**Four-axis palletizing robot arm with pedestal and carton gripper**

**Who needs it, and why**
- Small packing plants lift sealed cartons off a conveyor by hand. They want one machine that stacks them on pallets.
- We build 150 a year. Dealers install and service them with a forklift and hand tools.

**What it must do**
- Carry a 50 kg carton at 2,000 mm from the waist axis, gripper included in the machine.
- Stack 8 cartons a minute, two shifts a day.
- Work 900 to 1,500 mm from the waist axis, with carton tops from 350 to 1,800 mm above the floor.
- Swing through at least 300°.
- Keep the carton level, and turn it to suit the stacking pattern.
- Take cartons from 300 x 200 to 600 x 400 mm, lifted from above between close neighbours. Full-weight cartons measure at least 450 x 300 mm.

**Limits**
- Floor space: 800 mm square.
- Ceiling: 3,400 mm.
- Mass: 450 kg with pedestal and gripper, without the control cabinet.
- Supply: 380 V three-phase, 7 kW; compressed air at 8 bar.
- Tool interface: ISO 9409-1-100-6-M8, so that dealers can fit other grippers.

**Safety**
- Neither arm nor carton may drop in an emergency stop or a power failure.
- If the control fails, every axis must be stopped mechanically, without damage to the frame.

**Site and service**
- Indoors, in cardboard dust. No grease may reach the cartons.
- A dealer's fitter can change any motor or cable on site.
- The fitter can then restore the arm's zero without measuring instruments.

The designer's answer:

**What the reach does to everything else**

I start with the arm's length. With the tool axis 185 mm ahead of the wrist pivot, shoulder and wrist must stand 1,815 mm apart. An upper arm of 880 and a forearm of 1,060, opened to 140° at most, span 1,824, so the tool gets to 2,009. Eight lifts a minute over two shifts is 8 x 60 x 16 = 7,680 a day, about two million a year. The welds are therefore sized by fatigue.

The obvious layout puts a motor at the elbow. That motor with its reducer weighs 39 kg, and at full reach the elbow stands 0.82 m out, which adds 39 x 9.81 x 0.82 = 314 N m to the tilt on the waist. I estimate that tilt at 2,350 N m standing still and 3,870 in a brisk lift, and the waist reducer's bearing is rated 3,920. An elbow motor would overload it. So both arm motors sit at the shoulder, facing each other. The far one swings the upper arm. The near one turns a 200 mm crank, whose rod pulls the forearm's tail.

A wrist motor could keep the carton level, but each kilogram there costs the waist another 18 N m. Two levelling links and a triangle at the elbow do it without power. Their levers are set at 45° and 155°, so neither parallelogram folds flat within the arm's travel.

**Shoulder, crank and springs**

Weight asks at most about 1,290 N m of the shoulder, by my estimate. A 12.7 N m motor through 156:1 at 80% gives 1,585, and 3,994 at its peak, inside the reducer's 4,000. That is enough to hold, but warm. Two extension springs relieve it: with the arm 75° forward they give 2 x 9.6 N/mm x 199 mm x 0.208 m = 795 N m. A counterweight 0.4 m behind the axis would need 200 kg for the same, and the mass limit rules that out.

The forearm carries about 88 kg at the wrist: 88 x 9.81 x 1.06 = 915 N m, and roughly 1,010 with its own weight. The crank's drive is rated 1,600. With the arms folded to 32°, the motor's peak puts 3,994 / (0.2 x sin 32°) = 37.7 kN into the drive rod, against rod ends rated 42.5. The crank reducer's bearing, 154 mm to the side, would then see 37.7 x 0.154 = 5.8 kN m against a rating of 4, so the control must hold the crank's torque to 4,000 / 0.154 x 0.2 = 5,195 N m times that angle's sine, which is 2,750 there, and the crank's brake, at 3,744, must be gentler too. The rod runs in the arm's middle, 97 mm off the crank plate's, so it bends and twists the plate about its thin direction. That makes the crank 38 thick and 110 wide. Nine M12 screws hold it by friction: 9 x 55 kN x 0.15 x 0.07 m = 5.2 kN m.

The near side is full of crank drive, so the upper arm hangs on the far cheek alone. The waist's peak of 2,626 N m is the most its motor can put sideways into that reducer's bearing, which is rated 4,000. At full reach the drive rod's pull adds about 7.5 kN x 0.089 m = 0.7 kN m. A bent stay with a lid turns the cheek's lower half into a closed box.

**The waist and what passes through it**

A motor on the waist axis would block the cables. I take a hollow reducer of 36.75:1 and stand the motor 84 mm behind the axis, with a 26-tooth pinion on an 86-tooth wheel, 121.6:1 in all. Ten leads and the air tube rise through a 38 mm bore. They twist over about a metre, which suits ±165°. The swinging inertia is about 446 kg m², so the peak torque brings it to 100°/s in 446 x 1.75 / 2,626 = 0.3 s.

A runaway at that speed carries ½ x 446 x 1.75² = 680 J. A screwed-on striker bends over a post on the lid and takes it, at an estimated 33 kN, so it gives way before post and lid do. Most of that 33 kN x 0.16 m = 5.3 kN m comes from the arm and passes through the shoulder reducer's bearing, rated 4, which overloads it. A runaway can also reach the motor's 3,000 rpm, or 148°/s: ½ x 446 x 2.58² = 1,484 J, while the motor pushes on. So the striker must bend further, at under 4 / 0.16 = 25 kN, and the drive needs a speed limit that works without the control. After a crash the striker is changed and that bearing checked. Urethane buffers end the travel of shoulder, forearm and the angle between them.

A software limit alone wouldn't stop the tool axis if the control fails. So a post behind the wrist's reducer meets a lug on the tool flange at 156° either way, on urethane too. Gripper and rotor, about 0.7 kg m², bring ½ x 0.7 x 3.5² = 4.3 J at 200°/s. With the motor still pushing I estimate 13 kN, which bends the post with 13,000 x 61.5 / 3,155 = 253 MPa, where its steel yields at 345.

**Holding a carton from above**

Clamps need gaps between cartons, so I use vacuum through foam. Seventy 27 mm holes make 40,000 mm². At 30 kPa, my guess for a leaky carton, they pull 1,200 N against 490 N of weight. Sideways that fails: at peak torque the waist pushes a carton at 2 m with 50 x 2 x 1.75 / 0.3 = 583 N, and at a friction of 0.5 the foam holds 0.5 x (1,200 - 490) = 355, of which the swing's outward pull at full speed alone takes 50 x 2 x 1.75² = 306. The shoulder's brake is as rough: on the 260 kg m² that I estimate with its rotor, it stops a carton with 50 x 0.88 x 24 x 156 / 260 = 634 N. Every drive and brake must be gentler under load, and the waist slower, by how much is to be worked out, at a cost in cycle time. A check valve behind each hole shuts those that a small carton leaves open. The suction valve latches and the ejector has a non-return valve, so a power cut doesn't release the load. The tool motor gives 82 N m, but at the holes' mean distance of 0.11 m from the tool axis the foam holds only 355 x 0.11 = 39, so a 600 x 400 carton of 50 kg (2.2 kg m²) needs 0.2 s to reach 200°/s.

**Making 150 a year**

Castings would need a pattern for every shape, and the forearm's 4 and 5 mm walls are thin for a sand foundry. I weld laser-cut and bent plate: S355 for turret and arms, S235 for pedestal and gripper housing. Beside the elbow boss the 88 kg at the wrist put 876 N m / 36,000 mm³ = 24 MPa into the forearm's two sides alone. Weldments are stress-relieved, and only then are their seats machined, since welding would pull finished bores out of line. At the worst weld toes, ground smooth, I estimate a range of 70 MPa.

Pivot pins and shafts are turned from 42CrMo4, and the shoulder's motor housing and adapter from aluminium. Reducers, motors, bearings, springs, rod ends and valves are bought. The elbow runs on two tapered bearings, clamped against the near fork only. A sliding bush in the far fork takes up the weldment's width. The price is a sleeve ground to fit at assembly.

**Putting it together, and getting back in**

The column goes onto the pedestal, then the waist drive on its lid, then the turret. The upper arm hangs between the cheeks while its reducer goes in from the far side. Crank, rod, forearm, wrist, links, springs and gripper follow, then the cables and the hood. One link nut behind the forearm's tail has to go in sideways.

The arm's leads part at plugs on the turret's rear wall. A cover on the column opens to the waist motor. A shoulder motor takes its brake with it, so the forearm is propped first. Rests on the turret's front wall couldn't take the arm: even with the buffers off, the stop's steel meets at 83°, short of them, where the springs nearly lift the empty arm. So a 10 mm pin of hardened 42CrMo4, supplied with the robot, locks it upright through far cheek and disc, where weight and springs have no lever. A fitter who pushes the elbow with 300 N puts 300 x 0.88 / 0.2 = 1,320 N on the pin. Over the 65 mm between the plates' middles that bends it with 1,320 x 65 / 2 / 98 = 438 MPa, about half of what it stands. If its motor is dead, a forklift must carry the arm before the brake is let off, and lift it there. The same pin finds the zero of waist, shoulder and crank; a notch and a lug show the tool's.

**Against the brief**

- 50 kg at 2,000 mm: the reach is met, 2,009 with the wrist near shoulder height; the load is to be tested. In a brisk lift the waist's bearing has 1% left for tilt alone, before the robot's weight presses on it, so the control must limit acceleration.
- 8 a minute: to be worked out with the gentler drives, then tested. At 80°/s the shoulder motors turn 2,080 rpm, above their rated 1,500, so full speed is for short moves.
- Stacking zone: met. At 1,500 the foam reaches from 258 to 2,247 mm; at 900 and the lowest layer the forearm stands 93° below level, of 100 allowed.
- Swing: met, 330°.
- Level carton: met by the parallelograms. Turning: met, ±155°, where a rectangular carton needs ±90°.
- Carton sizes: met from 360 x 250 up; smaller ones need plugs, which aren't drawn yet. The foam, 260 x 376, overhangs a 300 x 200 carton and would grip the next ones too. So for cartons under 360 long or 250 wide the operator pushes foam plugs, supplied with the robot, into the thirty outer holes. The forty left cover 272 x 167, and hold 50 x 40 / 70 = 28.6 kg as firmly as all seventy hold 50. A heavier carton that needs the plugs, such as a long and narrow one, must be moved more gently still, by how much is to be worked out. Grip: to be tested on leaky board.
- Floor space: met at the floor, 694 mm over the sockets, which leaves 106 for plugs. Higher up, the near shoulder motor swings round at a radius of about 490.
- Ceiling: met, about 3,050.
- Mass: missed. My sum is about 516 kg, to be weighed. Losing 66 kg means thinner plate and new weld sums throughout; will the buyer take 516?
- Supply: the motors' ratings add up to 6.9 kW, but at its peak one shoulder motor alone gives 32 N m x 218 rad/s = 7.0 kW, so the control must cap what all of them draw together; the draw with losses is to be tested. The air parts suit 8 bar, set down to 6 for the ejector.
- Tool interface: met; a gripper's spigot may stand 7 mm into the recess.
- No drop: the shoulder brakes hold 24 x 156 = 3,744 N m each, so the arm is met; gentler ones must still hold the 1,290 that weight asks. The carton can slide off until drives and brakes are gentler, and its leak is to be tested.
- Overrun: not shown yet. Waist, shoulder, crank and tool all have fixed stops, but the striker must change. What the stops of shoulder and crank carry is to be worked out: ½ x 260 x 2.01² = 525 J if the shoulder's motor runs away to its 3,000 rpm, or 115°/s, besides that motor's push. Then all four are to be tested.
- Two shifts: weld life to be tested; that of springs, reducers, bearings and cables is to be worked out for two million lifts a year.
- Dust and grease: to be tested. Reducers and pivots have seals, but the rod ends and the links' bearings are open to dust and need boots. At wrist pivot and elbow, seals with their lips outward would let old grease out above the cartons, so the lips point inward, with a second one against dust. Each of these pivots has a plug besides its nipple: the fitter takes it out, fills until grease shows there, wipes the hole and shuts it. The grease behind the bearings stays in until the pivot is taken apart.
- Service and zeroing: to be tested with a dealer's fitter.

The gentler drives and brakes, the waist drive's speed limit, the new striker, the boots, the foam plugs and the locking pin aren't in the model that follows yet. I hold its release for them, and for the buyer's answer on the mass.

design.py (build123d, millimetres) builds the pieces and their assembly, and ends with product, the parts list, where each made piece names the folder of its shop programs. Its other words: bodies: what moves as one, the first standing still; joins: how the copies of a body hold; joints: a tree, each at 0 in the pose drawn; loops: pins that close a linkage; couples: gears, screws, belts and cables; springs: their two ends; cables: drawn only; order: each copy with the way it comes from, and how far; show: about six seconds of the product at work; stands: false if it is held, hung or bolted down; mounted: what a wall, door or bench holds; yearly: how many are made in a year; spec: the ratings, loads, sizes and flows of such a product; drives: what moves each axis; tools: tool points with their payload; unit: two parts of one bought reducer or screw. Part 1 of 5:

FILE: design.py
"""Four-axis palletizing robot, 50 kg at 2,000 mm, on its pedestal, with a foam vacuum gripper."""

import math
from collections import namedtuple
from functools import cache

from build123d import *


def sin(a):
    return math.sin(math.radians(a))


def cos(a):
    return math.cos(math.radians(a))


def polar(r, a):
    return r * cos(a), r * sin(a)


def bolt_circle(pcd, count, start=0):
    return [polar(pcd / 2, start + 360 * k / count) for k in range(count)]


def corners(x, y):
    return [(x, y), (-x, y), (-x, -y), (x, -y)]


def pinwheel(x, y):
    return [(x, y), (-y, x), (-x, -y), (y, -x)]


# ---------------------------------------------------------------- Axes and links
SHOULDER_Z = 1460
UPPER_ARM, FOREARM, CRANK = 880, 1060, 200
LEAN, DROOP, TOOL_TURN = 21, 32, 4
WAIST_RANGE, LEAN_RANGE, DROOP_RANGE, TOOL_RANGE = (-165, 165), (-40, 75), (-30, 100), (-155, 155)
ARM_ANGLE = (32, 140)  # between upper arm and forearm, 90 + lean - droop
TOOL_X = 185  # wrist pivot to tool axis
EAR = polar(208, 45)  # upper levelling link, from elbow and from wrist pivot
HEEL = polar(265, 155)  # lower levelling link, from shoulder and from elbow
ELBOW = (UPPER_ARM * sin(LEAN), SHOULDER_Z + UPPER_ARM * cos(LEAN))
WRIST = (ELBOW[0] + FOREARM * cos(DROOP), ELBOW[1] - FOREARM * sin(DROOP))

# ---------------------------------------------------------------- Fits and fasteners
SLIP, PRESS, LEAD = 0.04, 0.07, 0.5  # off a shaft that slides in, on one that is pressed in, lead-in chamfer
WIDE_SLIP, TIGHT = 0.12, 0.04  # off a spigot of 100 or more; interference of a bearing's outer ring and of the small press fits
PITCH = {4: 0.7, 5: 0.8, 6: 1, 8: 1.25, 10: 1.5, 12: 1.75, 16: 2}
CLEAR = {4: 4.5, 5: 5.5, 6: 6.6, 8: 9, 10: 11, 12: 13.5}
CAP_HEAD = {4: (7, 3), 5: (8.5, 4), 6: (10, 5), 8: (13, 6), 10: (16, 8), 12: (18, 10)}  # ISO 4762: head, key
BUTTON_HEAD = {4: (7.6, 2.2, 2.5), 5: (9.5, 2.75, 3), 6: (10.5, 3.3, 4), 10: (17.5, 5.5, 6)}  # ISO 7380: head, height, key
DOWEL, PIN_SHANK, WELD_GAP = 10, (6, 9), 0.3  # the shank is a diamond pin's, DIN 6321
G14, G14_PITCH = 13.16, 1.337  # ISO 228 G1/4
O_GROOVE = (2.8, 1.6)  # width and depth, for a 2 mm cord
COPPER_RING, COPPER_T = {5: 9, 6: 10, 8: 12}, 1  # DIN 7603 sealing rings: outside, by thread
PORT, PORT_WAY, PORT_PLUG_L = 10, 9, 8  # grease ports, M10 x 1
ZERO_HOLE = 10  # a gauge pin through two such holes finds an axis's zero

# ---------------------------------------------------------------- Pedestal
HOOD_W, HOOD_CUT, HOOD_H, HOOD_T, HOOD_BEND = 680, 100, 655, 1.5, 3
HOOD_OPENING, HOOD_TOP_T, HOOD_SEAM = 316, 2, 1
HOOD_NOTCH = (230, 150)  # round the sockets
HOOD_SCREWS, HOOD_SCREW_Z = (-190, 190), 6
HOOD_TAB, HOOD_TAB_Z, SEAM_SCREW_AT = (60, 30, 4), (90, 590), 15  # across the seams, inside
HOOD_CORNER = (HOOD_W - HOOD_CUT) / 2
FLOOR_W, FLOOR_CUT, FLOOR_T, FLOOR_HOLE = HOOD_W - 2 * HOOD_T - 0.4, 100, 12, 240
FLOOR_WINDOW, FLOOR_WINDOW_AT, FLOOR_CORNER_HOLE, FLOOR_CORNER_HOLES = (120, 200), 235, 90, corners(222, 222)
ANCHORS, ANCHOR_HOLE = corners(295, 170) + corners(170, 295), 18  # eight M16 floor anchors
POST_W, POST_T, POST_BEND, POST_WINDOW, POST_WINDOW_Z = 300, 4, 4, (150, 110, 25), 85
POST_GUSSET, POST_GUSSET_AT = (160, 300, 5, 4), 139  # foot, height, head, plate; they stand next to the side walls, and run out gently
DECK_W, DECK_T, DECK_Z, DECK_HOLE, DECK_R = 400, 15, 600, 260, 30
STRIP_T, STRIP_LEG = 3, 8  # a rubber U lines the opening in deck and foot, where the leads pass
DECK_SCREWS, DECK_DOWELS = corners(176, 110) + corners(110, 176), [(176, 0), (-176, 40)]
LIFTING_EYES, LIFTING_THREAD = corners(170, 170), 16  # for four DIN 580 eye bolts, with the hood off
POST_H = DECK_Z - DECK_T - FLOOR_T
PANEL, PANEL_X = (220, 130, 6), -320  # the socket plate at the back
Socket = namedtuple("Socket", "size cutout screws")
# Panel housings 16 B for the motors and brakes, and 10 B for the signals: neither takes the other's plug
SOCKETS = [Socket((45, 115, 28), (35, 86), corners(16, 51.5)), Socket((45, 95, 28), (35, 65), corners(16, 41.5))]
SOCKET_AT, AIR_INLET_AT, BATTERY_PIN = [(-60, 67), (10, 67)], (75, 67), (-4, 24)
UNION_THREAD, AIR_TUBE, AIR_HOSE = 20, 10, 14  # bulkhead unions M20 x 1
EARTH_AT = (-97, 100)  # inside the socket plate, on bare metal
BATTERY_AT, BATTERY_THREAD, BATTERY_L = (75, 106), 24, 58  # the encoders' cell in its holder, M24 x 1.5

# ---------------------------------------------------------------- Base and waist
COLUMN_W, COLUMN_T, COLUMN_BEND, COLUMN_SEAM = 300, 6, 6, 115
LID_W, LID_T, LID_R, LID_Z = 310, 20, 10, 1000
FLANGE_T, FLANGE_HOLE, FLANGE_NOTCH = 15, 236, (142, 116)
COLUMN_H = LID_Z - LID_T - FLANGE_T - DECK_Z - DECK_T
SERVICE_WINDOW, SERVICE_Z, SERVICE_COVER = (170, 250, 25), 195, (214, 290, 2)  # at the back, for the waist motor
SERVICE_SCREWS = [(x, y) for x in (-97, 97) for y in (-130, 0, 130)]
LID_SCREWS, LID_DOWELS = corners(132, 132) + pinwheel(132, -72), [(20, -134), (-40, 134)]  # dowels
RING_D, RING_H, RING_REGISTER, RING_PORT_Z, RING_PORTS = 250, 47, 10, 12, (120, 180)
STOP_POST, STOP_R, STOP_ANGLE = (45, 80, 30), 158, -45
GAUGE_PAD, GAUGE_PAD_AT = (22, 80, 20), (141, 65)
POINTER_W, POINTER_H, POINTER_FOOT, POINTER_T, POINTER_AT = 42, 124, 27, 5, (128, -30)
POINTER_BEND, POINTER_SCREWS = 8.5, [(19, -12), (19, 12)]
MODULE, PINION_TEETH, GEAR_TEETH, BACKLASH = 1.5, 26, 86, 0.12
GEAR_CENTRES = MODULE * (PINION_TEETH + GEAR_TEETH) / 2
GEAR_W, GEAR_Z, GEAR_BORE, GEAR_SCREWS = 18, 1015, 60, bolt_circle(76, 6)
PINION_HUB, PINION_W, PINION_WASHER, SEAL_SLEEVE_L = (35, 29), 20, (30, 3), 20  # the washer runs 3 under the reducer's case
WAIST_RATIO = 36.75
WAIST_SPIGOT, WAIST_CASE_H, WAIST_CARRIER, WAIST_HOLLOW = (214, 6), 60, (196, 66), 70  # hollow cycloidal reducer, size 120C
WAIST_CASE_SCREWS, WAIST_OUT_SCREWS, WAIST_DOWEL = bolt_circle(232, 12, 15), bolt_circle(152, 8, 22.5), [(76, 0)]
HUB_D, HUB_STEP, HUB_H, HUB_SPIGOT = 236, 8, 22, 6
HUB_VENT, HUB_VENT_R, HUB_VENT_Z, HUB_WAY_L = 5, 29, 15, 87  # lets air and old grease out above the reducer
TUBE_D, TUBE_BORE, TUBE_HEAD, TUBE_L = 45, 38, (50, 4), 170  # cable tube
WAIST_Z = LID_Z + RING_H
HUB_Z = WAIST_Z + WAIST_CARRIER[1]

# ---------------------------------------------------------------- Turret
TABLE_W, TABLE_T, TABLE_R = 370, 20, 15
TABLE_NICK, TABLE_NICKS = 2, (-15, 15)  # either side of the zero pointer
TABLE_Z = HUB_Z + HUB_H
TABLE_TOP = TABLE_Z + TABLE_T
CHEEK_R, CHEEK_T, CHEEK_Y, CHEEK_CORNER, CHEEK_SEAT = 170, 20, 120, 30, 42
CHEEK_OUT = CHEEK_Y + CHEEK_T
TOOLING_HOLE_AT = (140, -72)  # steadies the far cheek while its seat is cut
CABLE_HOLE, CABLE_HOLE_X, CABLE_HOLE_Z = 56, 55, 1215
BRACKET_W, BRACKET_H, BRACKET_SHELF, BRACKET_T, BRACKET_Z, BRACKET_SCREWS = 50, 30, 20, 2, 1250, [(-12, 20), (12, 20)]  # over each cable hole
BOSS_D, BOSS_T = 320, 20
WALL_H, WALL_T, WALL_NOTCH, WALL_NOTCH_R, WALL_SILL = 157, 25, 88, 15, 27
REAR_WALL_H, REAR_WALL_T, JUNCTION_Z, JUNCTION_THREAD = 115, 15, 45, 16  # the arm's leads plug in here, at M16 x 1.5 feed-throughs
JUNCTIONS = {"J4 lead": -56, "J4 signal": -30, "valve": 30, "switch": 56}
GUSSET_H, GUSSET_FOOT, GUSSET_TOP, GUSSET_T, GUSSET_X = 180, 40, 12, 12, (118, -150)
STAY_W, STAY_H, STAY_DEPTH, STAY_T, STAY_BEND, STAY_SADDLE = 252, 210, 42, 10, 12, 150  # outside the far cheek
STAY_ACCESS = 20  # the reamer and the gauge pin reach the far cheek's zero hole through the stay
STAY_LID, STAY_LID_T, STAY_LID_SLOPE, STAY_LID_SINK = (56, 116), 10, 40, 4  # how far out it bends and ends
STRIKER_HEAD, STRIKER_SCREWS, STRIKER_T, STRIKER_R = (96, 15), (-30, 30), 25, 163
STRIKER_ROOT, STRIKER_FILLET, STRIKER_TIP, STRIKER_NECK, STRIKER_H = 18, 8, 13, 50, 95
STRIKER_BUFFER, STRIKER_BUFFER_Z = (25, 8), 77
ZERO_PIN, ZERO_PIN_X = (12, 52), -105
ZERO_SHANK, ZERO_SHANK_TIGHT = (6, 18), 0.03  # pressed into the cheek's edge as far as its shoulder, with 7 of plate on each side
ANCHOR_RISE, ANCHOR_H, ANCHOR_W, ANCHOR_T, ANCHOR_FOOT, ANCHOR_SCREWS = 208, 55, 36, 20, (74, 40, 10), (-28, 28)

# ---------------------------------------------------------------- Stops of shoulder and crank
# Each end of travel lands on a buffer 1 to 2 degrees past its limit, and has about 3 degrees of the buffer's stroke before anything hard meets:
#   shoulder back and forward    the far disc's tongue and heel, on the turret's stop pin
#   arms folded and stretched    the near disc's tongue and heel, on the crank's boss
#   forearm up and down          the crank's lower edge and heel, on the near cheek's crank stop
BUFFER, BUFFER_SCREWS, BUFFER_GRIP = (70, 20, 25), (-26, 26), 5  # the screws' heads lie 15 under its face
TONGUE_BUFFER, TONGUE_SEAT = 176, 48
DISC_HEEL, DISC_HEEL_R, CRANK_HEEL, CRANK_HEEL_R = 150.5, 197, 346, 150  # the angle of each buffer's face, and its middle
HEEL_TIP, HEEL_ROOT, CRANK_HEEL_ROOT = 20, (60, 85), (50, 70)
STOP_PIN_D, STOP_PIN_L, STOP_PIN_AT = 40, 62, polar(CRANK, 158.5)
CRANK_STOP_T, CRANK_STOP_R, CRANK_STOP_DROOP = 25, 172, (DROOP_RANGE[0] - 1, DROOP_RANGE[1] + 1)
ARM_ZERO, CRANK_ZERO_DROOP = polar(200, 162.5), 45  # the gauge pin goes into the far disc with the arm upright, and into the crank pin's socket

# ---------------------------------------------------------------- Bought drives
Motor = namedtuple("Motor", "frame corner flange pilot pilot_h pcd bolt body barrel rear cap_d cap shaft shaft_l key rotor sockets")
# Standard servo flanges: 110 (pilot 95, M8 on 130), 180 (pilot 114.3, M12 on 200), 60 (pilot 50, M5 on 70).
WAIST_MOTOR = Motor(110, 145, 12, 95, 5, 130, 8, 175, 104, 50, 70, 35, 19, 50, 6, 66, "supply brake encoder")
ARM_MOTOR = Motor(176, 230, 20, 114.3, 3, 200, 12, 65, 130, 42, 84, 30, 35, 65, 10, 108, "power brake encoder")
CRANK_MOTOR = ARM_MOTOR._replace(body=112, barrel=172, cap=45)
TOOL_MOTOR = Motor(60, 80, 8, 50, 3, 70, 5, 66, 54, 22, 50, 24, 14, 30, 5, 32, "lead signal")
Plug = namedtuple("Plug", "thread d length cable")
PLUGS = {"power": Plug(28, 36, 76, 11), "supply": Plug(23, 27, 40, 9), "brake": Plug(16, 22, 36, 5), "encoder": Plug(16, 22, 36, 7), "lead": Plug(12, 15, 26, 7), "signal": Plug(12, 15, 26, 6)}
SOCKET_H, SOCKET_THREAD = 12, 8
FIN, FINS = (2, 3), 24  # on a shoulder motor's barrel
END_THREAD, END_DEPTH, END_GRIP = {14: 5, 19: 6, 35: 8}, 16, {14: 22, 35: 18}  # the tapped end of a motor's shaft, and what its screw clamps of an input gear
Reducer = namedtuple("Reducer", "spigot spigot_l flange flange_t body body_l carrier proud screws bolt sleeve gear_tip cord ratio")
ARM_REDUCER = Reducer(200, 25, 238, 25, 200, 43, 176, 5, bolt_circle(220, 12, 15), 10, 50, 59, 4, 156)  # cycloidal, size 160N
TOOL_REDUCER = Reducer(113, 5, 136, 10, 128, 42, 94, 4, bolt_circle(123, 12, 15), 5, 25, 32, 2, 81)  # cycloidal, size 25N
ARM_OUT = ARM_REDUCER.flange_t + ARM_REDUCER.body_l + ARM_REDUCER.proud  # flange's input side to output face
TOOL_OUT = TOOL_REDUCER.flange_t + TOOL_REDUCER.body_l + TOOL_REDUCER.proud
ARM_BOLTS, ARM_DOWEL, ARM_BOLT_SEAT, ARM_PILOT = bolt_circle(140, 9), [polar(70, 20)], 70, 2
OUTPUT_RINGS = (160, 112)  # the crank's screws pass through the grease, so an O-ring lies outside them and one inside
TOOL_BOLTS, TOOL_PILOT, TOOL_DOWEL, TOOL_PORTS = bolt_circle(44, 6, 30), (25, 3), [(-38, 0)], [(0, 41), (0, -41)]
HOUSING_D, HOUSING_STEP, HOUSING_NECK, HOUSING_L = 296, 48, 238, 110  # near motor's housing
HOUSING_PCD = 262
HOUSING_SCREWS, HOUSING_PULLS = bolt_circle(HOUSING_PCD, 12, 15), [polar(HOUSING_PCD / 2, angle) for angle in (60, 90, 120, 240, 300)]
HOUSING_PORTS, HOUSING_PORT_Z = (120, 240), 68  # grease in and out
WEEP_HOLE, WEEP_HOLE_Z = 6, 25  # underneath: grease shows here if the reducer's O-ring leaks
ADAPTER_D, ADAPTER_T, ADAPTER_SPIGOT, ADAPTER_SCREWS = 290, 33, 240, bolt_circle(HOUSING_PCD, 12)  # far motor's adapter
SPOT_FACE, ADAPTER_TURN = (ADAPTER_D + 4, 1), 15  # the reducer is turned so that its screws miss the motor's
ADAPTER_PORTS, ADAPTER_PORT_Z = (285, 165), 12  # the outlet lies clear of the stay
GREASE_ROOM = 160
Seal = namedtuple("Seal", "d outer w")
SEAL_25, SEAL_35, SEAL_45, SEAL_50 = Seal(25, 40, 7), Seal(35, 52, 7), Seal(45, 62, 8), Seal(50, 72, 8)
Bearing = namedtuple("Bearing", "d outer w")
TAPER_40, TAPER_25, BALL_40 = Bearing(40, 68, 19), Bearing(25, 47, 15), Bearing(40, 68, 15)
PLAIN_20, PLAIN_RING_W, PLAIN_BALL = Bearing(20, 35, 16), 12, 29  # spherical plain bearing GE 20, ISO 12240-1
RodEnd = namedtuple("RodEnd", "d pitch ball_w eye_w eye ball reach thread")
ROD_END_20, ROD_END_12 = RodEnd(20, 1.5, 25, 18, 50, 34.9, 78, 47), RodEnd(12, 1.75, 16, 12, 32, 22.2, 54, 33)

# ---------------------------------------------------------------- Upper arm, crank and drive rod
ARM_Y, DRUM_D, DRUM_T = 55, 220, 8
DRUM_WINDOW, DRUM_WINDOW_AT = 46, 86  # at the back: the drive rod dips into it when the arms stretch
DISC_D, DISC_T, TONGUE_W, TONGUE_L, TONGUE_CAP = 260, 20, 116, 240, (116, 32, 10)
MARK, MARK_AT, MARK_SCREWS = (32, 36, 2), (212, 16), [(-7, -8), (-7, 8)]  # the pointer on the near tongue
WEB_T, WEB_HOLE = 20, 90
BOX_T, BOX_BEND, BOX_FROM, BOX_TO, BOX_DEEP, BOX_TAPER = 8, 12, 96, 683, 70, 2.7
FORK_W, FORK_T, FORK_FROM, FORK_CORNER = 106, 20, 620, 10
FORK_BLOCK_L, FORK_BLOCK_RIDGE, ARM_VENT = 75, (-6, 18), 10  # the gable between the forks; its ridge lies where the forearm leaves room
BULKHEAD_T = 10  # inside the box, where the forks begin
FORK_OUT = ARM_Y + FORK_T
CRANK_D, CRANK_TIP, CRANK_T, CRANK_PILOT = 200, 36, 38, 4  # the drive rod pulls 97 off its middle, and bends it about its weak axis
CRANK_BACK, CRANK_BELLY, CRANK_CORNER = (168, 65), (190, 45), 30  # its width beside the boss: along, and up or down
CRANK_SPIGOT, CRANK_BOSS, CRANK_NOSE = 50, (60, 21), 46  # the boss goes through the crank, and is welded on both sides
CRANK_Y = -CHEEK_OUT - BOSS_T - ARM_REDUCER.flange_t + ARM_OUT - CRANK_PILOT  # its outer face
CRANK_BOSS_L = -CRANK_Y - CRANK_T - ROD_END_20.ball_w / 2
ROD_SECTION, ROD_WALL, ROD_BLOCK, ROD_BLOCK_AT = (30, 40), 3, 36, 46
PIN_D, PIN_THREAD, PIN_HEAD, PIN_SPACER = 20, 16, (30, 5), (26, 6)
PIN_WASHER, PIN_NUT, PIN_KEY = (28, 17, 2.5), (16, 24, 14.8), (10, 7)  # ISO 7092, ISO 4032, hexagon socket and its depth

# ---------------------------------------------------------------- Forearm and elbow
FORE_Y, FORE_T, SKIN_T, SKIN_BEND = 50, 5, 4, 6
FORE_BELLY, FORE_CREST, FORE_NOSE, TAIL_END, TAIL_TOP, TAIL_R = 51, (-55, 101), 48, -290, 28, 35
BELLY_FROM, SKIN_TO, TAIL_SKIN_FROM, RIB_AT = -45, 1020, -250, (330, 700)
BOSS_Y, ELBOW_BOSS, WRIST_BOSS, TAIL_BOSS, TAIL_Y = 53, 90, 72, 40, 52
BEARING_Y = 44  # backs of the cones, either side of the arm's middle
SLEEVE_LAND, SLEEVE_PLAY, ELBOW_BUSH, WRIST_BUSH, WRIST_BUSH_PROUD = 20, 1.5, 52, 38, 1.5
SLEEVE_STOCK = 0.45  # on each end, for grinding: the bearings' widths make the gap up to 0.64 longer
ELBOW_WASHER, ELBOW_COLLAR, ELBOW_NECK, ELBOW_NUT = (80, 12), (48, 26), 22, (35, 52, 8)  # nut KM7
ELBOW_NUT_PITCH = 1.5
TRIANGLE_Y, TRIANGLE_T, TRIANGLE_TIP, TRIANGLE_EYE = 100, 20, 24, 56
TRIANGLE_RELIEF = (150, 125, 175)  # room for the cable wrap when the forearm hangs: radius, along the front leg, off it
TRIANGLE_HUB, TRIANGLE_SHIM = (84, 44), 6
LINK_Y, LINK_T, LINK_W, LINK_WALL, EYE_D, EYE_L, EYE_LIP = 77, 20, 30, 3, 56, 60, 3
PIN_BACK = 16  # how far the lower link's pins are drawn back to let it in
CIRCLIP = (37, 1.6, 1.5)  # DIN 472 for a 35 bore: groove, its width, ring
ELBOW_NUT_Y = FORK_OUT + TRIANGLE_HUB[1] + 2 * TRIANGLE_SHIM

# ---------------------------------------------------------------- Balance springs
SPRING_Y, STUD_THREAD = (-132, 168), 18
SPRING_SPAN = math.hypot(ELBOW[0], ELBOW[1] - SHOULDER_Z - ANCHOR_RISE)
SPRING_D, SPRING_WIRE, SPRING_FREE = 52, 8, 499  # close-wound
PLUG_AT, PLUG_FLANGE, PLUG_L, PLUG_THREAD, PLUG_RELIEF = 38, 10, 54, 40, (30, 12)
FOOT_NECK = (26, 56)  # long enough for the crank to run into its buffer under the spring
FOOT_AT = PLUG_AT + FOOT_NECK[1]
SPRING_L = SPRING_SPAN - FOOT_AT - PLUG_AT - 2 * PLUG_FLANGE
SPRING_COILS = (SPRING_FREE - 2 * (PLUG_L - PLUG_FLANGE)) // SPRING_WIRE
SPRING_RATE = 81500 * SPRING_WIRE ** 4 / (8 * (SPRING_D - SPRING_WIRE) ** 3 * SPRING_COILS)
SPRING_PIN_HEAD, SPRING_PIN_KEY = (18, 4), (6, 4)
GUIDE_TUBE, GUIDE_ROD, GUIDE_WALL, GUIDE_L, GUIDE_BUSH = 25, 16, 2, 420, (22, 36)
BELLOWS_D, BELLOWS_ROOT, BELLOWS_WALL, BELLOWS_FOLDS = 66, 57, 1, 32
BREATHER = 4  # four holes behind the lower cuff

# ---------------------------------------------------------------- Wrist
NOSE_R, SHELL_T, NOSE_H, NOSE_RISE, NOSE_SWEEP = 72, 8, 50, 138, 36
PIVOT_R, EAR_R = 48, 36
SOLE_Z, SOLE_T, SOLE_FROM = -46, 20, 70  # the reducer's face, and from there to the motor's
REDUCER_SEAT, MOTOR_SEAT = (138, 2), (100, 3)  # both faces are sunk into the plate after welding
LUG_W, LUG_L, LUG_T, LUG_Z, LUG_HOLE = 36, 52, 25, -4, 14
HOSE_TAB, HOSE_TAB_FROM, HOSE_R, HOSE_ANGLE = (52, 32, 6), 58, 92, -36
WRIST_CAP = (48, 5)
WRIST_HOLE, WRIST_HOLE_AT = 46, (92, 48)  # the cables come in on the far side
ISO_D, ISO_T, ISO_RECESS, ISO_SCREWS, ISO_PIN = 125, 23, (63, 15), bolt_circle(100, 6, 30), [(50, 0)]  # ISO 9409-1-100-6-M8; 7 of the recess stay free over its screws
TOOL_SPIGOT = 5  # the gripper's
TOOL_STOP, TOOL_STOP_R, TOOL_STOP_Z = (28, 26, 74), 89, 61.5  # hangs from the sole behind the reducer; how far down its buffers sit
TOOL_LUG, TOOL_LUG_R = (40, 24, 15), 97  # on the tool flange, and how far out it ends

# ---------------------------------------------------------------- Gripper
CASE_L, CASE_Y, CASE_T, CASE_TOP_T, CASE_BACK_T = 220, 80, 5, 8, 3
CASE_WALL_H, CASE_WAIST, CASE_FOOT_L, CASE_H = 212, 236, 156, 292
CASE_OUT = CASE_Y + CASE_T
VENT, VENT_AT = 28, (-55, -170)
COVER_X, COVER_LEG, COVER_T, COVER_BEND, COVER_Z, COVER_NOTCH = 128, 48, 2, 8, (-206, -6), (62, 56)
COVER_SCREWS = [(93, z) for z in (-26, -101, -176)]
COVER_HOLE, COVER_HOLE_AT = 5, (-40, -126)
FOOT, RIB = (156, 27, 8), (22, 92, 6)
MOUNT, MOUNT_SCREWS, MOUNT_SIDE_SCREWS, MOUNT_SIDE_Z = (150, 25, 35), (-48, 48), (-63, 63), 25
PAD, PAD_R = (264, 380), 12
CHAMBER_T, PORT_T, FOAM_T = 20, 15, 25
PAD_RIM, PLENUM, PLENUM_R = 19, 6, 10
GASKET_W, GASKET_T, REBATE_W, REBATE = 5.5, 2, 6, 1.6  # the plates meet, and squeeze the gasket by a fifth
PAD_SCREWS = [(x, y) for x in (-123, 123) for y in (-150, -50, 50, 150)] + [(x, y) for x in (-60, 60) for y in (-181, 181)]
PORTS = [(35 * (i - 3), 35 * (j - 4.5)) for i in range(7) for j in range(10)]
PORT_D, FOAM_HOLE = 8, 27
EJECTOR, EJECTOR_AT, EJECTOR_SCREWS, SUCTION = (44, 130, 48), (-45, 0), [(0, -52), (0, 52)], 20
SWITCH_AT = (10, -45)
VALVE, VALVE_PITCH, VALVE_AT, VALVE_SCREWS = (54, 35, 22), 32, (0, -42), [(-20, -10), (20, -10)]  # the suction valve, and the blow-off valve below it
BLOW_TUBE, BLOW_OUTLET, BLOW_INLET, EJECTOR_INLET, COIL_AT = 6, -18, (14, 8), (0, 26), -47
CLAMP, CLAMP_AT, CLAMP_SCREW = (16, 36, 22), (72, VALVE_AT[1]), (0, -16)  # takes the hose's pull off the valve

# ---------------------------------------------------------------- Cable sleeves
# Each lead: diameter; its socket and its place behind it; its angle in the waist's tube.
Lead = namedtuple("Lead", "d socket u v angle")
LEADS = {"J1 supply": Lead(9, 1, -7, -30, None), "J1 brake": Lead(5, 1, 7, -30, None), "J1 encoder": Lead(7, 2, 0, -24, None),
         "J2 power": Lead(11, 1, -7, -15, 65), "J2 brake": Lead(5, 1, 7, -15, 25), "J2 encoder": Lead(7, 2, 0, -12, 110),
         "J3 power": Lead(11, 1, -7, 0, -65), "J3 brake": Lead(5, 1, 7, 0, -25), "J3 encoder": Lead(7, 2, 0, 0, -110),
         "J4 lead": Lead(7, 1, -7, 15, 146), "J4 signal": Lead(6, 2, -8, 12, 178), "valve": Lead(4, 2, 8, 12, 203), "switch": Lead(4, 2, 8, 22, 223)}
BUNDLE_R, TUBE_GROMMET, GROMMET_LIP, AIR_ENTRY = 12.5, (58, 16), (4, 3), (45, POST_WINDOW_Z)
# The waist motor's leads rise side by side, well inside the deck's opening, and only above it swing out to turn into their plugs: x of each, and where it turns
J1_RISE_Y, J1_RISERS = 100, {"supply": (-GEAR_CENTRES, 137, 730), "brake": (-50, 128, 765), "encoder": (-66, 116, 685)}
NEAR_LOOP = [(CABLE_HOLE_X, 4 - CHEEK_OUT, CABLE_HOLE_Z), (CABLE_HOLE_X, -CHEEK_OUT - 8, CABLE_HOLE_Z), (53, -190, 1208), (38, -262, 1188), (18, -345, 1196), (3, -405, 1226), (0, -420, 1252)]
FAR_LOOP = [(CABLE_HOLE_X, CHEEK_OUT - 4, CABLE_HOLE_Z), (CABLE_HOLE_X, CHEEK_OUT + 8, CABLE_HOLE_Z), (53, 196, 1215), (16, 258, 1206), (-72, 290, 1208), (-162, 288, 1248), (-208, 280, 1318), (-215, 278, 1385)]
CLIP_D, CLIP_Y, CLIP_Z, CLIP_TAB, CLIP_X = 36, TRIANGLE_Y + TRIANGLE_T + 20, 80, 30, (-110, -50)  # on the triangle
ELBOW_LOOP = [*[(x, CLIP_Y, CLIP_Z) for x in (-150, *CLIP_X, -10)], (76, 146, 74), (122, 152, 98), (134, 152, 140), (158, 148, 166), (190, 138, 164)]  # from the elbow
WRIST_LOOP = [(760, 114, 0), (782, 121, -16), (796, 131, -56), (818, 133, -92), (862, 133, -108)]  # along the upper link
WRAP_Y, TIED, TIE_W = 92, 20.5, 6
# The loop across the shoulder is gripped by two P-clips at each end. Its 470 mm bend to a radius of 53 at least, and pass the link's pivot at 58 or more
CLIP_H = CLIP_Y - TRIANGLE_Y - TRIANGLE_T
HARNESS_CLIPS, HARNESS_SLEEVE_L, HARNESS_TAB_L, HARNESS_TAB_T, HARNESS_TAB_PAST = (-20, 20), 70, 60, 6, 10
HARNESS_AT, HARNESS_SLANT, HARNESS_ON_LINK = (-265, 1305), -62, (135, 55)  # between the clips, on the turret and along and behind the lower link
HARNESS_Y = LINK_Y + HARNESS_TAB_T + CLIP_H
SHOULDER_LOOP = [(-356, 1424, 130), (-388, 1530, 76), (-322, 1622, 40)]  # x, z and heading
UPPER_WRAP = [(90, 0), (98, 0), (118, 0), (126, 0), (150, 2), (190, 3), (250, 5), (330, 3), (386, 0), (394, 0), (430, 3), (520, 6), (590, 9), (640, 4), (676, 0), (684, 0), (720, 3), (752, 0), (760, 0)]  # along, sag
LOWER_WRAP = [(250, 0), (258, 0), (350, 3), (450, 2), (550, 3), (642, 0), (650, 0)]
UPPER_TIES, LOWER_TIES = (94, 122, 390, 680, 756), (254, 646)

# ================================================================ Features
UP, DOWN = (Align.CENTER, Align.CENTER, Align.MIN), (Align.CENTER, Align.CENTER, Align.MAX)
UNDERSIDE = Plane((0, 0, 0), (1, 0, 0), (0, 0, -1))


def top(z):
    return Plane.XY.offset(z)


def under(points):
    """Places on XY, as the underside sees them."""
    return [(x, -y) for x, y in points]


def radial(r, angle, z):
    return Plane((*polar(r, angle), z), (0, 0, 1), (*polar(1, angle), 0))


def on_ray(angle, *points):
    """Places (along, off) from a ray at that angle; off counts anticlockwise."""
    return [(along * cos(angle) - off * sin(angle), along * sin(angle) + off * cos(angle)) for along, off in points]


def edge_face(angle, along, off, t, side):
    """A face on a plate's edge, parallel to a ray; it looks anticlockwise (side 1) or clockwise (-1)."""
    return Plane((*on_ray(angle, (along, off))[0], t / 2), (*polar(1, angle), 0), (*polar(side, angle + 90), 0))


def drill(face, points, d, depth):
    with Locations(face), Locations(*points):
        Cylinder(d / 2, depth, align=DOWN, mode=Mode.SUBTRACT)


def tap(face, points, d, depth):
    """A blind thread, its tap drill two pitches deeper."""
    drill(face, points, d, depth)
    drill(face, points, round(d - PITCH[d], 1), depth + 2 * PITCH[d])


def seat(face, points, d, depth):
    """A fitted bore with its lead-in."""
    drill(face, points, d, depth)
    with Locations(face), Locations(*points):
        Cone(d / 2, d / 2 + LEAD, LEAD, align=DOWN, mode=Mode.SUBTRACT)


def grease_port(face, depth):
    """Thread for a nipple or plug, and the way on from it."""
    drill(face, [(0, 0)], PORT, 14)
    drill(face, [(0, 0)], PORT_WAY, depth)


def buffer_threads(face):
    tap(face, [(x, 0) for x in BUFFER_SCREWS], 5, 13)


def heel_outline(angle, middle, root=HEEL_ROOT):
    """A lug whose buffer looks clockwise, with its face on the ray."""
    tip, t = middle + BUFFER[0] / 2, BUFFER[2]
    return on_ray(angle, (root[0], t), (tip, t), (tip, t + HEEL_TIP), root)


def hexagon_socket(z, key, depth):
    with BuildSketch(top(z)) as socket:
        RegularPolygon(key / 2, 6, major_radius=False)
    extrude(socket.sketch, -depth, mode=Mode.SUBTRACT)


def groove(face, inner, outer, width):
    """A ring cut about the axis, from the face upward."""
    with BuildSketch(face) as ring:
        Circle(outer / 2)
        Circle(inner / 2, mode=Mode.SUBTRACT)
    extrude(ring.sketch, width, mode=Mode.SUBTRACT)


def half_section(outside, inside=(), start=0, lead=LEAD):
    """Half section of a turned piece from its steps (diameter, length), with every outer corner chamfered."""
    def stairs(steps):
        ends = [start + sum(length for _, length in steps[:k]) for k in range(len(steps) + 1)]
        return [Vector(d / 2, z) for (d, _), a, b in zip(steps, ends, ends[1:]) for z in (a, b)]
    ring = stairs(outside) + stairs(inside or [(0, sum(length for _, length in outside))])[::-1]
    points = []
    for a, b, c in zip(ring[-1:] + ring, ring, ring[1:] + ring[:1]):
        broken = lead and b.X > 0 and (b - a).cross(c - b).Z > 0 and min((b - a).length, (c - b).length) > 2 * lead
        points += [b + (a - b).normalized() * lead, b + (c - b).normalized() * lead] if broken else [b]
    with BuildSketch(Plane.XZ) as section:
        Polygon(*points, align=None)
    return section.sketch


def bent_section(points, t, r):
    """Section of a bent sheet whose outside follows the points, turning left."""
    points = [Vector(*p) for p in points]
    left = [Vector(a.Y - b.Y, b.X - a.X).normalized() for a, b in zip(points, points[1:])]
    inner = [p + (a + b) * (t / (1 + a.dot(b))) for p, a, b in zip(points, left[:1] + left, left + left[-1:])]
    with BuildSketch() as section:
        with BuildLine():
            FilletPolyline(*points, radius=r + t)
            FilletPolyline(*inner, radius=r)
            Line(points[0], inner[0])
            Line(points[-1], inner[-1])
        make_face()
    return section.sketch


def round_hull(*circles):
    """The outline drawn tight round circles (x, y, r), given anticlockwise."""
    def tangent(a, b):
        way = math.degrees(math.atan2(b[1] - a[1], b[0] - a[0]) - math.acos((a[2] - b[2]) / math.dist(a[:2], b[:2])))
        return [Vector(*c[:2]) + Vector(*polar(c[2], way)) for c in (a, b)]
    sides = [tangent(a, b) for a, b in zip(circles, circles[1:] + circles[:1])]
    with BuildSketch() as outline:
        with BuildLine():
            for (a, b), (c, _) in zip(sides, sides[1:] + sides[:1]):
                Line(a, b)
                TangentArc(b, c, tangent=b - a)
        make_face()
    return outline.sketch


def gear_outline(teeth):
    """Involute spur teeth, 20 degrees, one of them on +x."""
    pitch = MODULE * teeth / 2
    base, tip, root = pitch * cos(20), pitch + MODULE, pitch - 1.25 * MODULE

    def half(r):
        roll = lambda a: math.tan(a) - a
        return math.degrees((math.pi * MODULE / 2 - BACKLASH) / (2 * pitch) + roll(math.radians(20)) - roll(math.acos(min(base / r, 1))))
    start, blend = root + 0.35 * MODULE, math.degrees(0.3 * MODULE / root)
    flank = [(root, half(start) + blend)] + [(r, half(r)) for r in (start + (tip - start) * k / 4 for k in range(5))]
    tooth = [(r, -a) for r, a in flank] + flank[::-1]
    p = [polar(r, a) for r, a in tooth] + [polar(root, tooth[0][1] + 360 / teeth)]
    with BuildLine() as one:
        Line(p[0], p[1])
        ThreePointArc(p[1], p[3], p[5])
        RadiusArc(p[5], p[6], -tip)
        ThreePointArc(p[6], p[8], p[10])
        Polyline(*p[10:])
    return Face(Wire([edge.rotate(Axis.Z, 360 * k / teeth) for k in range(teeth) for edge in one.edges()]))


def plate(length, width, t):
    with BuildPart() as piece:
        Box(length, width, t, align=UP)
    return piece.part


def gusset(foot, height, head, t):
    with BuildPart() as piece:
        with BuildSketch():
            Polygon((0, 0), (foot, 0), (head, height), (0, height), align=None)
        extrude(amount=t)
    return piece.part


def turned(outside, inside=(), start=0, lead=LEAD):
    with BuildPart() as piece:
        revolve(half_section(outside, inside, start, lead), Axis.Z)
    return piece.part


def sleeve(outer, bore, length, lead=0.3):
    return turned([(outer, length)], [(bore, length)], lead=lead)


def box_tube(width, height, wall, r, length):
    with BuildPart() as tube:
        with BuildSketch():
            RectangleRounded(width, height, r)
            RectangleRounded(width - 2 * wall, height - 2 * wall, r - wall, mode=Mode.SUBTRACT)
        extrude(amount=length)
    return tube.part


def motor_holes(motor, x=0):
    return [(x + u, v) for u, v in bolt_circle(motor.pcd, 4, 45)]


# ================================================================ Pedestal
def octagon(width, cut):
    return [p for pair in zip(pinwheel(width / 2, cut - width / 2), pinwheel(width / 2, width / 2 - cut)) for p in pair]


def make_floor_plate():
    with BuildPart() as floor:
        with BuildSketch():
            Polygon(*octagon(FLOOR_W, FLOOR_CUT), align=None)
            RectangleRounded(FLOOR_HOLE, FLOOR_HOLE, 30, mode=Mode.SUBTRACT)
            with PolarLocations(FLOOR_WINDOW_AT, 4):
                RectangleRounded(*FLOOR_WINDOW, 30, mode=Mode.SUBTRACT)
        extrude(amount=FLOOR_T)
        drill(top(FLOOR_T), FLOOR_CORNER_HOLES, FLOOR_CORNER_HOLE, FLOOR_T)
        drill(top(FLOOR_T), ANCHORS, ANCHOR_HOLE, FLOOR_T)
        for angle in (90, 180):
            tap(radial(FLOOR_W / 2, angle, HOOD_SCREW_Z), [(0, at) for at in HOOD_SCREWS], 6, 12)
    return floor.part


def make_post_half():
    half = POST_W / 2
    with BuildPart() as post:
        extrude(bent_section([(0, -half), (half, -half), (half, half), (0, half)], POST_T, POST_BEND), POST_H)
        with BuildSketch(Plane.YZ.offset(half)):  # for the cables, and for a hand
            with Locations((0, POST_WINDOW_Z)):
                RectangleRounded(*POST_WINDOW)
        extrude(amount=-POST_T, mode=Mode.SUBTRACT)
    return post.part


def make_post_gusset():
    return gusset(*POST_GUSSET)


def deck_plate(screw_hole, eye_hole):
    with BuildPart() as deck:
        with BuildSketch():
            RectangleRounded(DECK_W, DECK_W, DECK_R)
            RectangleRounded(DECK_HOLE, DECK_HOLE, DECK_R, mode=Mode.SUBTRACT)
        extrude(amount=DECK_T)
        drill(top(DECK_T), DECK_SCREWS, screw_hole, DECK_T)
        drill(top(DECK_T), DECK_DOWELS, DOWEL, DECK_T)
        drill(top(DECK_T), LIFTING_EYES, eye_hole, DECK_T)
    return deck.part


def make_deck():
    return deck_plate(12, LIFTING_THREAD + 2)


def make_socket_plate():
    width, height, t = PANEL
    with BuildPart() as panel:
        with BuildSketch():
            Rectangle(width, height, align=(Align.CENTER, Align.MIN))
            for at, socket in zip(SOCKET_AT, SOCKETS):
                with Locations(at):
                    RectangleRounded(*socket.cutout, 4, mode=Mode.SUBTRACT)
        extrude(amount=t)
        drill(top(t), socket_screws(), 4, t)
        drill(top(t), [AIR_INLET_AT], UNION_THREAD, t)
        drill(top(t), [EARTH_AT], 6, t)
        drill(top(t), [BATTERY_AT], BATTERY_THREAD, t)
    return panel.part


def socket_screws():
    return [(x + u, y + v) for (x, y), socket in zip(SOCKET_AT, SOCKETS) for u, v in socket.screws]


def hood_half():
    """From the middle of one cut corner to the middle of the opposite one."""
    w, k, m, gap = HOOD_W / 2, HOOD_W / 2 - HOOD_CUT, HOOD_CORNER, HOOD_SEAM / 2 * cos(45)
    return bent_section([(gap - m, -m - gap), (-k, -w), (k, -w), (w, -k), (w, k), (m + gap, m - gap)], HOOD_T, HOOD_BEND)


def seams(along):
    """Places on the two cut corners that the seams run down; along: from the seam toward the front half."""
    return [Plane((side * HOOD_CORNER + along * cos(45), side * HOOD_CORNER - along * cos(45), z), (1, -1, 0), (side, side, 0)) for side in (1, -1) for z in HOOD_TAB_Z]


def make_hood_front():
    with BuildPart() as hood:
        extrude(hood_half(), HOOD_H)
    return hood.part


def make_hood_rear():
    with BuildPart() as hood:
        extrude(hood_half(), HOOD_H)
        with BuildSketch(Plane.YZ.offset(HOOD_W / 2)):
            RectangleRounded(HOOD_NOTCH[0], 2 * HOOD_NOTCH[1], 10)
        extrude(amount=-HOOD_T, mode=Mode.SUBTRACT)
        for angle in (0, 270):
            drill(radial(HOOD_W / 2, angle, HOOD_SCREW_Z), [(0, at) for at in HOOD_SCREWS], CLEAR[6], HOOD_T)
        for face in seams(SEAM_SCREW_AT):
            drill(face, [(0, 0)], CLEAR[4], HOOD_T)
    return hood.part


def make_hood_top():
    """Half of the top: each half of the hood draws off the column sideways."""
    with BuildPart() as lid:
        with BuildSketch() as outline:
            Polygon(*octagon(HOOD_W - 2 * HOOD_T, HOOD_CUT - HOOD_T * (2 - math.sqrt(2))), align=None)
            fillet(outline.vertices(), HOOD_BEND)
            RectangleRounded(HOOD_OPENING, HOOD_OPENING, LID_R, mode=Mode.SUBTRACT)
            with Locations(polar(HOOD_SEAM / 2, -45)):
                Rectangle(2 * HOOD_W, HOOD_W, rotation=45, align=(Align.CENTER, Align.MIN), mode=Mode.SUBTRACT)
        extrude(amount=HOOD_TOP_T)
    return lid.part


def make_hood_tab():
    with BuildPart() as tab:
        Box(*HOOD_TAB, align=UP)
        drill(top(HOOD_TAB[2]), [(-SEAM_SCREW_AT, 0)], 4, HOOD_TAB[2])
    return tab.part


# ================================================================ Base and waist
def make_base_foot():
    return deck_plate(CLEAR[12], LIFTING_THREAD)


COLUMN_BACK = Plane((-COLUMN_W / 2, 0, SERVICE_Z), (0, -1, 0), (-1, 0, 0))


def make_column_front():
    half = COLUMN_W / 2
    with BuildPart() as column:
        extrude(bent_section([(-half, -COLUMN_SEAM), (-half, -half), (half, -half), (half, half), (COLUMN_SEAM, half)], COLUMN_T, COLUMN_BEND), COLUMN_H)
    return column.part


def make_column_back():
    half = COLUMN_W / 2
    with BuildPart() as column:
        extrude(bent_section([(COLUMN_SEAM, half), (-half, half), (-half, -COLUMN_SEAM)], COLUMN_T, COLUMN_BEND), COLUMN_H)
        with BuildSketch(COLUMN_BACK):
            RectangleRounded(*SERVICE_WINDOW)
        extrude(amount=-COLUMN_T, mode=Mode.SUBTRACT)
        drill(COLUMN_BACK, SERVICE_SCREWS, 5, COLUMN_T)
    return column.part


def make_service_cover():
    width, height, t = SERVICE_COVER
    with BuildPart() as cover:
        with BuildSketch():
            RectangleRounded(width, height, 10)
        extrude(amount=t)
        drill(top(t), SERVICE_SCREWS, CLEAR[5], t)
    return cover.part


def make_column_flange():
    with BuildPart() as flange:
        with BuildSketch():
            RectangleRounded(LID_W, LID_W, LID_R)
            RectangleRounded(FLANGE_HOLE, FLANGE_HOLE, 20, mode=Mode.SUBTRACT)
            with Locations((-FLANGE_NOTCH[0] / 2, 0)):  # lets the waist motor through
                RectangleRounded(*FLANGE_NOTCH, 8, mode=Mode.SUBTRACT)
        extrude(amount=FLANGE_T)
        drill(top(FLANGE_T), LID_SCREWS, 10, FLANGE_T)
        drill(top(FLANGE_T), LID_DOWELS, 8, FLANGE_T)
    return flange.part


def pointer_screws():
    return [(POINTER_AT[0] + x, POINTER_AT[1] + y) for x, y in POINTER_SCREWS]


def make_lid():
    face, motor = top(LID_T), [(-GEAR_CENTRES, 0)]
    with BuildPart() as lid:
        with BuildSketch():
            RectangleRounded(LID_W, LID_W, LID_R)
        extrude(amount=LID_T)
        drill(face, LID_SCREWS, CLEAR[10], LID_T)
        drill(face, LID_DOWELS, 8, LID_T)
        drill(face, [(0, 0)], TUBE_D + 3, LID_T)
        seat(face, [(0, 0)], SEAL_45.outer, SEAL_45.w + LEAD)
        drill(face, motor, SEAL_45.d + 2, LID_T)
        seat(UNDERSIDE, motor, WAIST_MOTOR.pilot, WAIST_MOTOR.pilot_h + 1)
        seat(UNDERSIDE.offset(-WAIST_MOTOR.pilot_h - 1), motor, SEAL_45.outer, SEAL_45.w + LEAD)
        tap(UNDERSIDE, motor_holes(WAIST_MOTOR, -GEAR_CENTRES), WAIST_MOTOR.bolt, 12)
        tap(face, pointer_screws(), 5, 12)
    return lid.part


def make_waist_ring():
    with BuildPart() as ring:
        revolve(half_section([(RING_D, RING_H)], [(WAIST_SPIGOT[0] + 2, RING_H - RING_REGISTER), (WAIST_SPIGOT[0], RING_REGISTER)]), Axis.Z)
        tap(top(RING_H), WAIST_CASE_SCREWS, 10, 18)
        drill(top(RING_H), WAIST_CASE_SCREWS, 10 - PITCH[10], RING_H)
        for angle in RING_PORTS:  # grease in, and the drain
            drill(radial(RING_D / 2, angle, RING_PORT_Z), [(0, 0)], PORT, (RING_D - WAIST_SPIGOT[0]) / 2 + 1)
    return ring.part


def make_stop_post():
    return plate(*STOP_POST)


def make_gauge_pad():
    return plate(*GAUGE_PAD)


def make_zero_pointer():
    with BuildPart() as pointer:
        extrude(Plane.XZ * bent_section([(0, POINTER_H), (0, 0), (POINTER_FOOT, 0)], POINTER_T, POINTER_BEND), POINTER_W / 2, both=True)
        drill(top(POINTER_T), POINTER_SCREWS, CLEAR[5], POINTER_T)
        with Locations(top(POINTER_H)):  # takes the gauge pin
            Box(2 * POINTER_T, ZERO_HOLE, 8, align=DOWN, mode=Mode.SUBTRACT)
    return pointer.part


def keyway_depth(motor):
    """From the axis to the floor of a hub's keyway, DIN 6885."""
    return motor.shaft / 2 + {5: 2.3, 6: 2.8, 10: 3.3}[motor.key]


def make_waist_pinion():
    length = PINION_HUB[1] + PINION_W
    with BuildPart() as pinion:
        revolve(half_section([PINION_HUB, (PINION_HUB[0], 2)]), Axis.Z)
        extrude(top(PINION_HUB[1]) * gear_outline(PINION_TEETH), PINION_W, dir=(0, 0, 1))
        seat(UNDERSIDE, [(0, 0)], WAIST_MOTOR.shaft, length)
        Box(keyway_depth(WAIST_MOTOR), WAIST_MOTOR.key, length, align=(Align.MIN, Align.CENTER, Align.MIN), mode=Mode.SUBTRACT)
    return pinion.part


def make_seal_sleeve():
    """Wider than the pinion's teeth, so that motor and pinion draw out through the seal."""
    return sleeve(SEAL_45.d, PINION_HUB[0] - TIGHT, SEAL_SLEEVE_L, 1)


def make_pinion_washer():
    """Shuts the keyway against the grease."""
    return sleeve(PINION_WASHER[0], CLEAR[6], PINION_WASHER[1])

def make_waist_gear():
    with BuildPart() as gear:
        extrude(gear_outline(GEAR_TEETH), GEAR_W, dir=(0, 0, 1))
        for face in (top(GEAR_W), UNDERSIDE):
            seat(face, [(0, 0)], GEAR_BORE, GEAR_W / 2)
        drill(top(GEAR_W), GEAR_SCREWS, CLEAR[6], GEAR_W)
    return gear.part


HUB_PORT = radial(HUB_D / 2, 180, HUB_VENT_Z)


def make_waist_hub():
    spigot, face = (WAIST_HOLLOW - SLIP, HUB_SPIGOT), top(HUB_H)
    with BuildPart() as hub:
        revolve(half_section([spigot, (WAIST_CARRIER[0], HUB_STEP), (HUB_D, HUB_H - HUB_STEP), spigot], [(TUBE_D, HUB_H + 2 * HUB_SPIGOT)], -HUB_SPIGOT), Axis.Z)
        groove(top(-(HUB_SPIGOT + O_GROOVE[0]) / 2), WAIST_HOLLOW - 2 * O_GROOVE[1], WAIST_HOLLOW, O_GROOVE[0])
        drill(face, WAIST_OUT_SCREWS, CLEAR[12], HUB_H)
        drill(face, WAIST_DOWEL, PIN_SHANK[0], HUB_H)
        grease_port(HUB_PORT, HUB_WAY_L)
        drill(UNDERSIDE.offset(HUB_SPIGOT), [(-HUB_VENT_R, 0)], HUB_VENT, HUB_SPIGOT + HUB_H)
        for floor, d in ((HUB_PORT.offset(-HUB_WAY_L), PORT_WAY), (Plane((-HUB_VENT_R, 0, HUB_H), z_dir=(0, 0, -1)), HUB_VENT)):
            with Locations(floor):  # the drills' points: the port's breaks into the vent
                Cone(0, d / 2, d / 2 * cos(59) / sin(59), align=DOWN, mode=Mode.SUBTRACT)
    return hub.part


def make_cable_tube():
    held = HUB_H + 2 * HUB_SPIGOT
    return turned([(TUBE_D - SLIP, TUBE_L - held), (TUBE_D + PRESS, held), TUBE_HEAD], [(TUBE_BORE, TUBE_L + TUBE_HEAD[1])], -TUBE_L, 1)


# ================================================================ Turret
WAIST_ZERO, CRANK_ZERO = (POINTER_AT[0] + POINTER_T / 2, POINTER_AT[1]), polar(CRANK, 180 - CRANK_ZERO_DROOP)


def striker_screws():
    return on_ray(STOP_ANGLE + 180, *[(STRIKER_R, off) for off in STRIKER_SCREWS])


def make_turret_plate():
    face = top(TABLE_T)
    with BuildPart() as table:
        with BuildSketch():
            RectangleRounded(TABLE_W, TABLE_W, TABLE_R)
            with Locations(*[(TABLE_W / 2, POINTER_AT[1] + y) for y in TABLE_NICKS]):
                Rectangle(2 * TABLE_NICK, TABLE_NICK, mode=Mode.SUBTRACT)
        extrude(amount=TABLE_T)
        seat(UNDERSIDE, [(0, 0)], WAIST_HOLLOW, TABLE_T)
        drill(face, WAIST_OUT_SCREWS, CLEAR[12], TABLE_T)
        drill(face, WAIST_DOWEL, DOWEL, TABLE_T)
        drill(face, [WAIST_ZERO], ZERO_HOLE, TABLE_T)
        tap(UNDERSIDE, under(striker_screws()), 10, 13)
    return table.part


CHEEK_EDGE = edge_face(0, 0, CHEEK_R, CHEEK_T, 1)


def cheek_outline():
    """Its top is flat as far as the spring anchor's toe."""
    foot, step = TABLE_TOP - SHOULDER_Z, (CHEEK_SEAT, math.sqrt(CHEEK_R ** 2 - CHEEK_SEAT ** 2))
    with BuildSketch() as outline:
        with BuildLine():
            Polyline((-CHEEK_R, CHEEK_R - CHEEK_CORNER), (-CHEEK_R, foot), (CHEEK_R, foot), (CHEEK_R, 0))
            RadiusArc((CHEEK_R, 0), step, -CHEEK_R)
            Polyline(step, (CHEEK_SEAT, CHEEK_R), (CHEEK_CORNER - CHEEK_R, CHEEK_R))
            RadiusArc((CHEEK_CORNER - CHEEK_R, CHEEK_R), (-CHEEK_R, CHEEK_R - CHEEK_CORNER), -CHEEK_CORNER)
        make_face()
        with Locations((CABLE_HOLE_X, CABLE_HOLE_Z - SHOULDER_Z)):
            Circle(CABLE_HOLE / 2, mode=Mode.SUBTRACT)
    return outline.sketch


def bracket_screws():
    return [(CABLE_HOLE_X + x, BRACKET_Z - SHOULDER_Z + z) for x, z in BRACKET_SCREWS]


def make_near_cheek():
    with BuildPart() as cheek:
        extrude(cheek_outline(), CHEEK_T)
        drill(top(CHEEK_T), [(0, 0)], ARM_REDUCER.body + 4, CHEEK_T)
        drill(top(CHEEK_T), [CRANK_ZERO], ZERO_HOLE, CHEEK_T)
        tap(top(CHEEK_T), bracket_screws(), 5, 10)
        tap(CHEEK_EDGE, [(x, 0) for x in ANCHOR_SCREWS], 8, 18)
        seat(CHEEK_EDGE, [(ZERO_PIN_X, 0)], ZERO_SHANK[0], ZERO_SHANK[1] + 4)
    return cheek.part


def make_zero_pin():
    """Its shoulder stands on z = 0."""
    d, length = ZERO_SHANK
    return turned([(d + ZERO_SHANK_TIGHT, length), ZERO_PIN], start=-length)


def make_far_cheek():
    """Its outside is z = 0: the shoulder's reducer goes in from there, on its adapter."""
    face = top(CHEEK_T)
    with BuildPart() as cheek:
        extrude(cheek_outline(), CHEEK_T)
        drill(UNDERSIDE, [(0, 0)], *SPOT_FACE)
        seat(UNDERSIDE.offset(-SPOT_FACE[1]), [(0, 0)], ADAPTER_SPIGOT, CHEEK_T)
        drill(face, ADAPTER_SCREWS, 10, CHEEK_T)
        drill(face, on_ray(90, ARM_ZERO) + [TOOLING_HOLE_AT], ZERO_HOLE, CHEEK_T)
        tap(face, bracket_screws(), 5, 10)
        tap(CHEEK_EDGE, [(x, 0) for x in ANCHOR_SCREWS], 8, 18)
    return cheek.part


def make_cheek_boss():
    face = top(BOSS_T)
    with BuildPart() as boss:
        Cylinder(BOSS_D / 2, BOSS_T, align=UP)
        seat(face, [(0, 0)], ARM_REDUCER.body, BOSS_T)
        drill(face, ARM_REDUCER.screws, ARM_REDUCER.bolt, BOSS_T)
        drill(face, HOUSING_SCREWS, 10, BOSS_T)
    return boss.part


def make_turret_wall():
    with BuildPart() as wall:
        with BuildSketch():
            Rectangle(2 * CHEEK_Y, WALL_H, align=(Align.CENTER, Align.MIN))
            with Locations((0, WALL_H)):
                RectangleRounded(WALL_NOTCH, 2 * (WALL_H - WALL_SILL), WALL_NOTCH_R, mode=Mode.SUBTRACT)
        extrude(amount=WALL_T)
    return wall.part


def junctions():
    return [(x, JUNCTION_Z) for x in JUNCTIONS.values()]


def make_rear_wall():
    """Low enough for the discs' heels to pass over it."""
    with BuildPart() as wall:
        Box(2 * CHEEK_Y, REAR_WALL_H, REAR_WALL_T, align=(Align.CENTER, Align.MIN, Align.MIN))
        drill(top(REAR_WALL_T), junctions(), JUNCTION_THREAD, REAR_WALL_T)
        drill(top(REAR_WALL_T), [(0, JUNCTION_Z)], UNION_THREAD, REAR_WALL_T)
    return wall.part


def make_cheek_stay():
    """With its lid it closes the far cheek's lower half to a box, which takes the upper arm's swing torque down to the turret plate in shear.
    The cheek's outside is y = 0, and the plate's top z = 0."""
    rise = STAY_DEPTH - STAY_T * cos(45)
    foot, outside = (STAY_W / 2 + rise, STAY_DEPTH - rise), Plane((0, STAY_DEPTH, 0), (1, 0, 0), (0, 1, 0))
    with BuildPart() as stay:
        extrude(bent_section([foot, (STAY_W / 2, STAY_DEPTH), (-STAY_W / 2, STAY_DEPTH), (-foot[0], foot[1])], STAY_T, STAY_BEND), STAY_H, dir=(0, 0, 1))
        drill(outside, [(0, TABLE_TOP - SHOULDER_Z)], 2 * STAY_SADDLE, STAY_T)
        drill(outside, [(CABLE_HOLE_X, TABLE_TOP - CABLE_HOLE_Z)], CABLE_HOLE, STAY_T)
        drill(outside, [(x, TABLE_TOP - SHOULDER_Z - z) for x, z in on_ray(90, ARM_ZERO)], STAY_ACCESS, STAY_T)
    return stay.part


def make_stay_lid():
    """A trough under the motor's adapter, between cheek and stay; the shoulder's axis is its z."""
    floor, (half, end) = -STAY_SADDLE - STAY_LID_SINK - STAY_LID_T, STAY_LID
    tip = floor + (end - half) * sin(STAY_LID_SLOPE) / cos(STAY_LID_SLOPE)
    with BuildPart() as lid:
        extrude(bent_section([(-end, tip), (-half, floor), (half, floor), (end, tip)], STAY_LID_T, STAY_BEND), STAY_DEPTH - STAY_T, dir=(0, 0, 1))
    return lid.part


def harness_screws():
    return [(x, CLIP_TAB) for x in HARNESS_CLIPS]
